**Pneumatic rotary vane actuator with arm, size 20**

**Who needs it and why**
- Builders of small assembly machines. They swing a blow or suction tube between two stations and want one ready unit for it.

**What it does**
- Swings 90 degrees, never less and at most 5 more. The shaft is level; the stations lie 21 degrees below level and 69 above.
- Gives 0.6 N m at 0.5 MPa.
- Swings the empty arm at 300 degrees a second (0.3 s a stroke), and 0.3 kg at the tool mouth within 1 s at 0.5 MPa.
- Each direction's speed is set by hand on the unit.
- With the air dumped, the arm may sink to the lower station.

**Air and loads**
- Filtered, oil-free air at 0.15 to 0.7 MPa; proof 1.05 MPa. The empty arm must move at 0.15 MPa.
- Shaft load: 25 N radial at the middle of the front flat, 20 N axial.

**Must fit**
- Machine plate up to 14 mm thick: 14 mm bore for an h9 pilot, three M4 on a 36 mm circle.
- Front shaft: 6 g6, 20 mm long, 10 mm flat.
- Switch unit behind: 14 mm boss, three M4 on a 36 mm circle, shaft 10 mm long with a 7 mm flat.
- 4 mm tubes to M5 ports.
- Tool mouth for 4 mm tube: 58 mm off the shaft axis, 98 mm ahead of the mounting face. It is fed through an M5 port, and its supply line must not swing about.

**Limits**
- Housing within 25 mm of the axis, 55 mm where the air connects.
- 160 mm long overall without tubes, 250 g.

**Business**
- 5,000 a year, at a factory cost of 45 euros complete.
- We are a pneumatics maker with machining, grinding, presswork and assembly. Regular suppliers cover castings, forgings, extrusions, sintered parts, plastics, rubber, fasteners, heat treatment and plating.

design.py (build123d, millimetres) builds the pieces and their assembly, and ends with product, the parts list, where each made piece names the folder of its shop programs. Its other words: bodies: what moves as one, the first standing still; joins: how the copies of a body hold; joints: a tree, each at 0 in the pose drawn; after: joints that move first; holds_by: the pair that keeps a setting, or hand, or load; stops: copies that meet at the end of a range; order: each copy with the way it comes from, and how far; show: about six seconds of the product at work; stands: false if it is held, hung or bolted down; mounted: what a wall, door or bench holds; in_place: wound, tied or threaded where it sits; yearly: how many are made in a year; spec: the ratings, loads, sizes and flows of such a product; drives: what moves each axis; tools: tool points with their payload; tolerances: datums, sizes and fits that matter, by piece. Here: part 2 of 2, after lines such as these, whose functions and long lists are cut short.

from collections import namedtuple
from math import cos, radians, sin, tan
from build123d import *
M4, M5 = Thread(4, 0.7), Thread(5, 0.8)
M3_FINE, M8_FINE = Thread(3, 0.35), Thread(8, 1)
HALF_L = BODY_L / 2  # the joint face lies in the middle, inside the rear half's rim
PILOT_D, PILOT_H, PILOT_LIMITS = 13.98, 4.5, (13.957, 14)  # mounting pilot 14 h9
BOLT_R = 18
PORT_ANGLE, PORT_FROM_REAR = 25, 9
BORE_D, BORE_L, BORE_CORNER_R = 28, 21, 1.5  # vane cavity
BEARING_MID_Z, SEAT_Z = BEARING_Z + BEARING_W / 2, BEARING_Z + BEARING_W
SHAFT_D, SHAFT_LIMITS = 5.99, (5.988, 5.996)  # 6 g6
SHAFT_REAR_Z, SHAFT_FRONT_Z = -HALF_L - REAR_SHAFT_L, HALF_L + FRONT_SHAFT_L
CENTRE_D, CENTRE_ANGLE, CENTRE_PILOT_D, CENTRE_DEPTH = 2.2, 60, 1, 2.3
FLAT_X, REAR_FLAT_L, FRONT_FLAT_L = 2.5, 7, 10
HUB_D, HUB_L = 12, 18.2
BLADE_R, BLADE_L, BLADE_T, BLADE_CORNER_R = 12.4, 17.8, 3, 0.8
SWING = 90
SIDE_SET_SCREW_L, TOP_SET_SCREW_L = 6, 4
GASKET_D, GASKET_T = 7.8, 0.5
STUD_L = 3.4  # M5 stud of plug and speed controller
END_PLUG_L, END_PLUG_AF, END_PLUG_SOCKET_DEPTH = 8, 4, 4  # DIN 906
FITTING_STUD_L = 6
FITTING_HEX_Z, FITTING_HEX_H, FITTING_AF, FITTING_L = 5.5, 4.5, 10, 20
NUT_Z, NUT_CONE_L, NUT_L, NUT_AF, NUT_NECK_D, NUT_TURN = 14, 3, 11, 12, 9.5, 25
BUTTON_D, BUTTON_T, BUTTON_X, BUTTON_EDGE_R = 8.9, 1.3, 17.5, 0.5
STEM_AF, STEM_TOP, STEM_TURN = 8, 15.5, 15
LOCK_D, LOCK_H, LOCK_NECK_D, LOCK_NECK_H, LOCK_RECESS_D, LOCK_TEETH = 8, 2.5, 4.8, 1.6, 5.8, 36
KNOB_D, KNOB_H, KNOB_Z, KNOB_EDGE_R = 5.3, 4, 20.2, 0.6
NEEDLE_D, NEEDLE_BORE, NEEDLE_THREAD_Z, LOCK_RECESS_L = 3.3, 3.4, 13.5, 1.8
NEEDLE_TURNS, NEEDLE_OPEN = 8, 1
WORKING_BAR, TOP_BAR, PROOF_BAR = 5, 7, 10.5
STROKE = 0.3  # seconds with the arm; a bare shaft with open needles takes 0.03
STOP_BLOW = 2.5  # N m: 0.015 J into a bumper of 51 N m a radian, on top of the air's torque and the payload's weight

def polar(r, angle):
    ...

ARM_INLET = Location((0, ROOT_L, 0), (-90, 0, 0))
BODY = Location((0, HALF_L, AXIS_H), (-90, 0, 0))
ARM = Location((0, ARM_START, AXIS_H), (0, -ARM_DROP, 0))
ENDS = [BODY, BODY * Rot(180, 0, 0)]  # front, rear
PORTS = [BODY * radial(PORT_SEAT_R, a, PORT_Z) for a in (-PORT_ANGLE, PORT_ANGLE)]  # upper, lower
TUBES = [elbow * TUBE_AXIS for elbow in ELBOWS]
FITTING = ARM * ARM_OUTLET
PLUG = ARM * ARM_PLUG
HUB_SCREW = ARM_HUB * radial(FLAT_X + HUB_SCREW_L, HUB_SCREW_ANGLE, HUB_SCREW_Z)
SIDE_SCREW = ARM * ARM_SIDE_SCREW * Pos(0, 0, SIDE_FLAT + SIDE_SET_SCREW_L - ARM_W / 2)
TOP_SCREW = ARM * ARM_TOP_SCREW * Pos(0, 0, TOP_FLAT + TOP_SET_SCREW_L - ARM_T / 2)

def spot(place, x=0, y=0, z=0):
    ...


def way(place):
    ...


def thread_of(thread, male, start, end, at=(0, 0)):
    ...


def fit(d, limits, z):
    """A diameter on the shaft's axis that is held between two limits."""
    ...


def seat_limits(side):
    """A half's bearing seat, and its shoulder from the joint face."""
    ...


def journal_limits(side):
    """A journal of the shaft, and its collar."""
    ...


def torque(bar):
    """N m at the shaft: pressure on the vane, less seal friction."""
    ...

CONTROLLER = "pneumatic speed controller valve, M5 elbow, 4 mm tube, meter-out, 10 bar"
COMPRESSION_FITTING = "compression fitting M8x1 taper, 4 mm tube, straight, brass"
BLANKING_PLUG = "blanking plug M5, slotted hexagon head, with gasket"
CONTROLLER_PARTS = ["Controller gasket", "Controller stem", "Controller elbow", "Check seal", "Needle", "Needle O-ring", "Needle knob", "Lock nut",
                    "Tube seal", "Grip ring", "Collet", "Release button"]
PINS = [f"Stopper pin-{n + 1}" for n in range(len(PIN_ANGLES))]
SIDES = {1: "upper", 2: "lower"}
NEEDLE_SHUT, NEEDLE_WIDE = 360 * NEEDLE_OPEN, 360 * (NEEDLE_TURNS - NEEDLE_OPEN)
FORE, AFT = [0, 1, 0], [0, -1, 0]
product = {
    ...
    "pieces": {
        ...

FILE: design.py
        "Side set screw": {"bought": f"ISO4026 M4x{SIDE_SET_SCREW_L}", "finish": "stainless steel"},
        "Top set screw": {"bought": f"ISO4026 M4x{TOP_SET_SCREW_L}", "finish": "blackened steel"},
        "Slotted plug": {"bought": BLANKING_PLUG, "material": "brass", "finish": "nickel", "grams": 1.5, "threads": [thread_of(M5, True, 0, -STUD_L - GASKET_T)]},
        "Plug gasket": {"bought": BLANKING_PLUG, "material": "steel with NBR", "finish": "blackened steel", "grams": 0.1},
        "End plug": {"bought": "taper screw plug DIN906 M8x1, steel, hexagon socket 4", "material": "steel", "finish": "zinc steel", "grams": 2.6,
                     "threads": [thread_of(M8_FINE, True, 0, -END_PLUG_L)]},
        "Fitting body": {"bought": COMPRESSION_FITTING, "material": "brass", "finish": "brass", "grams": 11,
                         "threads": [thread_of(M8_FINE, True, FITTING_HEX_Z, -FITTING_STUD_L), thread_of(M8_FINE, True, FITTING_HEX_Z + FITTING_HEX_H, FITTING_L)]},
        "Ferrule": {"bought": COMPRESSION_FITTING, "material": "brass", "finish": "brass", "grams": 0.4},
        "Fitting nut": {"bought": COMPRESSION_FITTING, "material": "brass", "finish": "brass", "grams": 7.5, "threads": [thread_of(M8_FINE, False, 0, FITTING_L - NUT_Z + 1)]},
        "Controller gasket": {"bought": CONTROLLER, "material": "steel with NBR", "finish": "blackened steel", "grams": 0.1},
        "Controller stem": {"bought": CONTROLLER, "material": "brass", "finish": "nickel", "grams": 3.9,
                            "threads": [thread_of(M5, True, GASKET_T, GASKET_T - STUD_L), thread_of(M3_FINE, False, STEM_TOP, NEEDLE_THREAD_Z)]},
        "Controller elbow": {"bought": CONTROLLER, "material": "PBT", "finish": "#e4e0d2 plastic", "grams": 1},
        "Stem O-ring": {"bought": CONTROLLER, "material": "rubber NBR", "finish": "black rubber", "grams": 0.02},
        "Check seal": {"bought": CONTROLLER, "material": "rubber NBR", "finish": "black rubber", "grams": 0.04},
        "Needle": {"bought": CONTROLLER, "material": "brass", "finish": "nickel", "grams": 0.8, "threads": [thread_of(M3_FINE, True, KNOB_Z, NEEDLE_THREAD_Z - (NEEDLE_TURNS - NEEDLE_OPEN) * M3_FINE.pitch)]},
        "Needle O-ring": {"bought": CONTROLLER, "material": "rubber NBR", "finish": "black rubber", "grams": 0.01},
        "Needle knob": {"bought": CONTROLLER, "material": "PBT", "finish": "#dcd8ca plastic", "grams": 0.1},
        "Lock nut": {"bought": CONTROLLER, "material": "brass", "finish": "nickel", "grams": 0.7, "threads": [thread_of(M3_FINE, False, 0, LOCK_NECK_H + LOCK_H - LOCK_RECESS_L)]},
        "Tube seal": {"bought": CONTROLLER, "material": "rubber NBR", "finish": "black rubber", "grams": 0.07},
        "Grip ring": {"bought": CONTROLLER, "material": "stainless spring steel 301", "finish": "stainless steel", "grams": 0.15},
        "Collet": {"bought": CONTROLLER, "material": "acetal (POM)", "finish": "#c9c6ba plastic", "grams": 0.1},
        "Release button": {"bought": CONTROLLER, "material": "acetal (POM)", "finish": "#d8d6cc plastic", "grams": 0.15},
    },
    "tolerances": {
        "Front body": {"features": [*seat_limits(1), fit(PILOT_D, PILOT_LIMITS, HALF_L + PILOT_H / 2)]},
        "Rear body": {"features": seat_limits(-1)},
        "Vane shaft": {"datums": [[-CENTRE_D, 0, SHAFT_FRONT_Z], [-SHAFT_D / 2, 0, BEARING_MID_Z]], "features": [*journal_limits(1), *journal_limits(-1)]},
    },
    "bodies": {
        "housing": ["Front body-1", "Rear body-1"],
        "rotor": ["Vane shaft-1", "Vane seal-1", "Bearing inner ring-1", "Bearing inner ring-2", "Arm hub-1", "Hub set screw-1", "Arm-1", "Side set screw-1",
                  "Top set screw-1", "Plug gasket-1", "Slotted plug-1", "End plug-1", "Fitting body-1", "Ferrule-1", "Fitting nut-1"],
        **{f"{side} needle": [f"Needle-{n}", f"Needle O-ring-{n}", f"Needle knob-{n}"] for n, side in SIDES.items()},
        **{f"{side} lock nut": [f"Lock nut-{n}"] for n, side in SIDES.items()},
    },
    # Thread sealant on the taper threads, thread lock on the body and set screws, and grease on the seals are not drawn or listed
    "joins": [
        ["Rear body-1", "Front body-1", "glue"],  # the film of anaerobic flange sealant between the joint faces
        *[[pin, "Front body-1", "press"] for pin in PINS],
        ["Vane seal-1", "Vane shaft-1", "overmould"],
        ["Bearing outer ring-1", "Front body-1", "press"],
        ["Bearing outer ring-2", "Rear body-1", "press"],
        *[[f"Needle knob-{n}", f"Needle-{n}", "press"] for n in SIDES],
        *[[f"Collet-{n}", f"Controller elbow-{n}", "press"] for n in SIDES],
    ],
    "joints": [
        {"name": "swing", "type": "hinge", "on": "housing", "moves": "rotor", "at": spot(BODY), "axis": FORE, "range": [0, SWING]},
        *[{"name": f"{side} throttle", "type": "screw", "on": "housing", "moves": f"{side} needle", "at": spot(PORTS[n - 1], z=STEM_TOP), "axis": way(PORTS[n - 1]),
           "pitch": M3_FINE.pitch, "range": [-NEEDLE_SHUT, NEEDLE_WIDE], "after": {f"{side} lock": NEEDLE_SHUT}, "holds_by": [f"Lock nut-{n}", f"Needle-{n}"]} for n, side in SIDES.items()],
        *[{"name": f"{side} lock", "type": "screw", "on": f"{side} needle", "moves": f"{side} lock nut", "at": spot(PORTS[n - 1], z=STEM_TOP), "axis": way(PORTS[n - 1]),
           "pitch": M3_FINE.pitch, "range": [-NEEDLE_WIDE, NEEDLE_SHUT], "after": {f"{side} throttle": NEEDLE_WIDE}, "holds_by": [f"Lock nut-{n}", f"Controller stem-{n}"]} for n, side in SIDES.items()],
    ],
    "stops": [
        {"joint": "swing", "at": 0, "between": ["Vane seal-1", "Stopper-1"]},
        {"joint": "swing", "at": SWING, "between": ["Vane seal-1", "Stopper-1"]},
        *[{"joint": f"{side} throttle", "at": -NEEDLE_SHUT, "between": [f"Needle-{n}", f"Controller stem-{n}"]} for n, side in SIDES.items()],
    ],
    # Supply: air at 0.15 to 0.7 MPa from a 5/2 valve and a dump valve outside the unit; nothing in it is electric.
    # The lower port lifts the arm and the upper one lowers it; each needle meters its own chamber's exhaust.
    "drives": [{"joint": "swing", "by": ["Rear body-1", "Vane shaft-1"], "rated": torque(WORKING_BAR), "peak": torque(TOP_BAR), "speed": SWING / STROKE, "brake": False}],
    # The bumpers take 0.015 J. The bare arm brings 0.003 J at most with the needles one turn open. The full payload is swung at 5 bar
    # and half a turn, 0.55 to 0.9 s a stroke: it then arrives at 300 deg/s, with 0.015 J.
    "tools": [{"on": "Fitting nut-1", "at": spot(FITTING, z=NUT_Z + NUT_L), "payload_kg": 0.3}],
    "order": [
        {"put": ["Front body-1"]},
        {"put": ["Bearing outer ring-1", "Bearing inner ring-1"], "from": AFT, "travel": 20},
        {"put": ["Back-up ring-1"], "from": AFT, "travel": 20},
        {"put": ["Shaft O-ring-1"], "from": AFT, "travel": 20},
        {"put": PINS, "from": AFT, "travel": 25},
        {"group": "vane", "steps": [{"put": ["Vane shaft-1"]}, {"put": ["Vane seal-1"], "in_place": "poured"}]},  # compression moulded on
        {"put": ["@vane"], "from": AFT, "travel": 50},
        {"group": "stopper", "steps": [{"put": ["Stopper-1"]},
                                       {"put": ["Stopper seal-1"], "in_place": "threaded"}]},  # stretched over one head and drawn along the bow into its groove
        {"put": ["@stopper"], "from": AFT, "travel": 40},
        {"group": "rear half", "steps": [{"put": ["Rear body-1"]},
                                         {"put": ["Bearing outer ring-2", "Bearing inner ring-2"], "from": FORE, "travel": 20},
                                         {"put": ["Back-up ring-2"], "from": FORE, "travel": 20},
                                         {"put": ["Shaft O-ring-2"], "from": FORE, "travel": 20}]},
        {"put": ["@rear half"], "from": AFT, "travel": 35},
        {"put": [f"Body screw-{n}" for n in (1, 2, 3)], "from": AFT, "travel": 35},
        {"put": [f"Cross screw-{n}" for n in (1, 2, 3)], "from": AFT, "travel": 25},
        *[{"put": [*(f"{part}-{n}" for part in CONTROLLER_PARTS), f"Stem O-ring-{2 * n - 1}", f"Stem O-ring-{2 * n}"], "from": way(PORTS[n - 1]), "travel": 15} for n in SIDES],
        {"put": ["Arm hub-1"], "from": FORE, "travel": 20},
        {"put": ["Hub set screw-1"], "from": way(HUB_SCREW), "travel": 10},
        {"group": "arm", "steps": [{"put": ["Arm-1"]},
                                   {"put": ["End plug-1"], "from": FORE, "travel": 12},
                                   {"put": ["Slotted plug-1", "Plug gasket-1"], "from": way(PLUG), "travel": 10},
                                   {"put": ["Fitting body-1", "Ferrule-1", "Fitting nut-1"], "from": way(FITTING), "travel": 12}]},
        {"put": ["@arm"], "from": FORE, "travel": 20},
        {"put": ["Side set screw-1"], "from": way(SIDE_SCREW), "travel": 10},
        {"put": ["Top set screw-1"], "from": way(TOP_SCREW), "travel": 10},
    ],
    "show": [*[{"move": {**{f"{side} lock": turn for side in SIDES.values()}, **{f"{side} throttle": -turn for side in SIDES.values()}}, "seconds": 0.5} for turn in (NEEDLE_SHUT, 0)],
             *[{"move": {"swing": end}, "seconds": seconds} for end in (SWING, 0, SWING, 0) for seconds in (0.9, 0.3)]],
    "stands": False,
    "mounted": ["Front body-1"],
    "spec": {
        "grams": 232,
        "flows": [
            *[{"of": "air", "bar": TOP_BAR, "in": spot(ENDS[2 - n], *polar(BLADE_R, 2 * PORT_ANGLE)), "out": spot(TUBES[n - 1], z=BUTTON_X - 1),
               "open": {f"{side} throttle": NEEDLE_WIDE}, "shut": {f"{side} lock": NEEDLE_SHUT, f"{side} throttle": -NEEDLE_SHUT}, "bore": 1} for n, side in SIDES.items()],
            {"of": "air", "bar": TOP_BAR, "in": spot(ARM * ARM_INLET, z=-1), "out": spot(FITTING, z=NUT_Z + NUT_L - 1), "bore": 2.5},
        ],
        "work": [{"drive": "swing", "by": "fluid", "out": "swing", "travel": SWING, "newtons": 600, "rated": 1000 * torque(WORKING_BAR)}],
        "loads": [{"on": "Vane shaft-1", "newtons": 25, "way": [0, 0, -1], "at": spot(BODY, z=SHAFT_FRONT_Z - FRONT_FLAT_L / 2)},
                  {"on": "Vane shaft-1", "newtons": 20, "way": AFT, "at": spot(BODY, z=SHAFT_FRONT_Z)},
                  {"on": "Vane shaft-1", "newtons": round(TOP_BAR / 10 * BORE_L * (BORE_D + HUB_D) / 2), "way": [0, 0, 1], "at": spot(BODY)},  # air on vane and hub
                  {"joint": "swing", "newton_metres": STOP_BLOW},
                  {"in": "Rear body-1", "bar": PROOF_BAR}, {"in": "Front body-1", "bar": PROOF_BAR}],
        "mates": [["Front body-1", f"PCD {2 * BOLT_R}"], ["Front body-1", "M4"], ["Rear body-1", "M5"], ["Arm-1", "M5"]],
    },
}
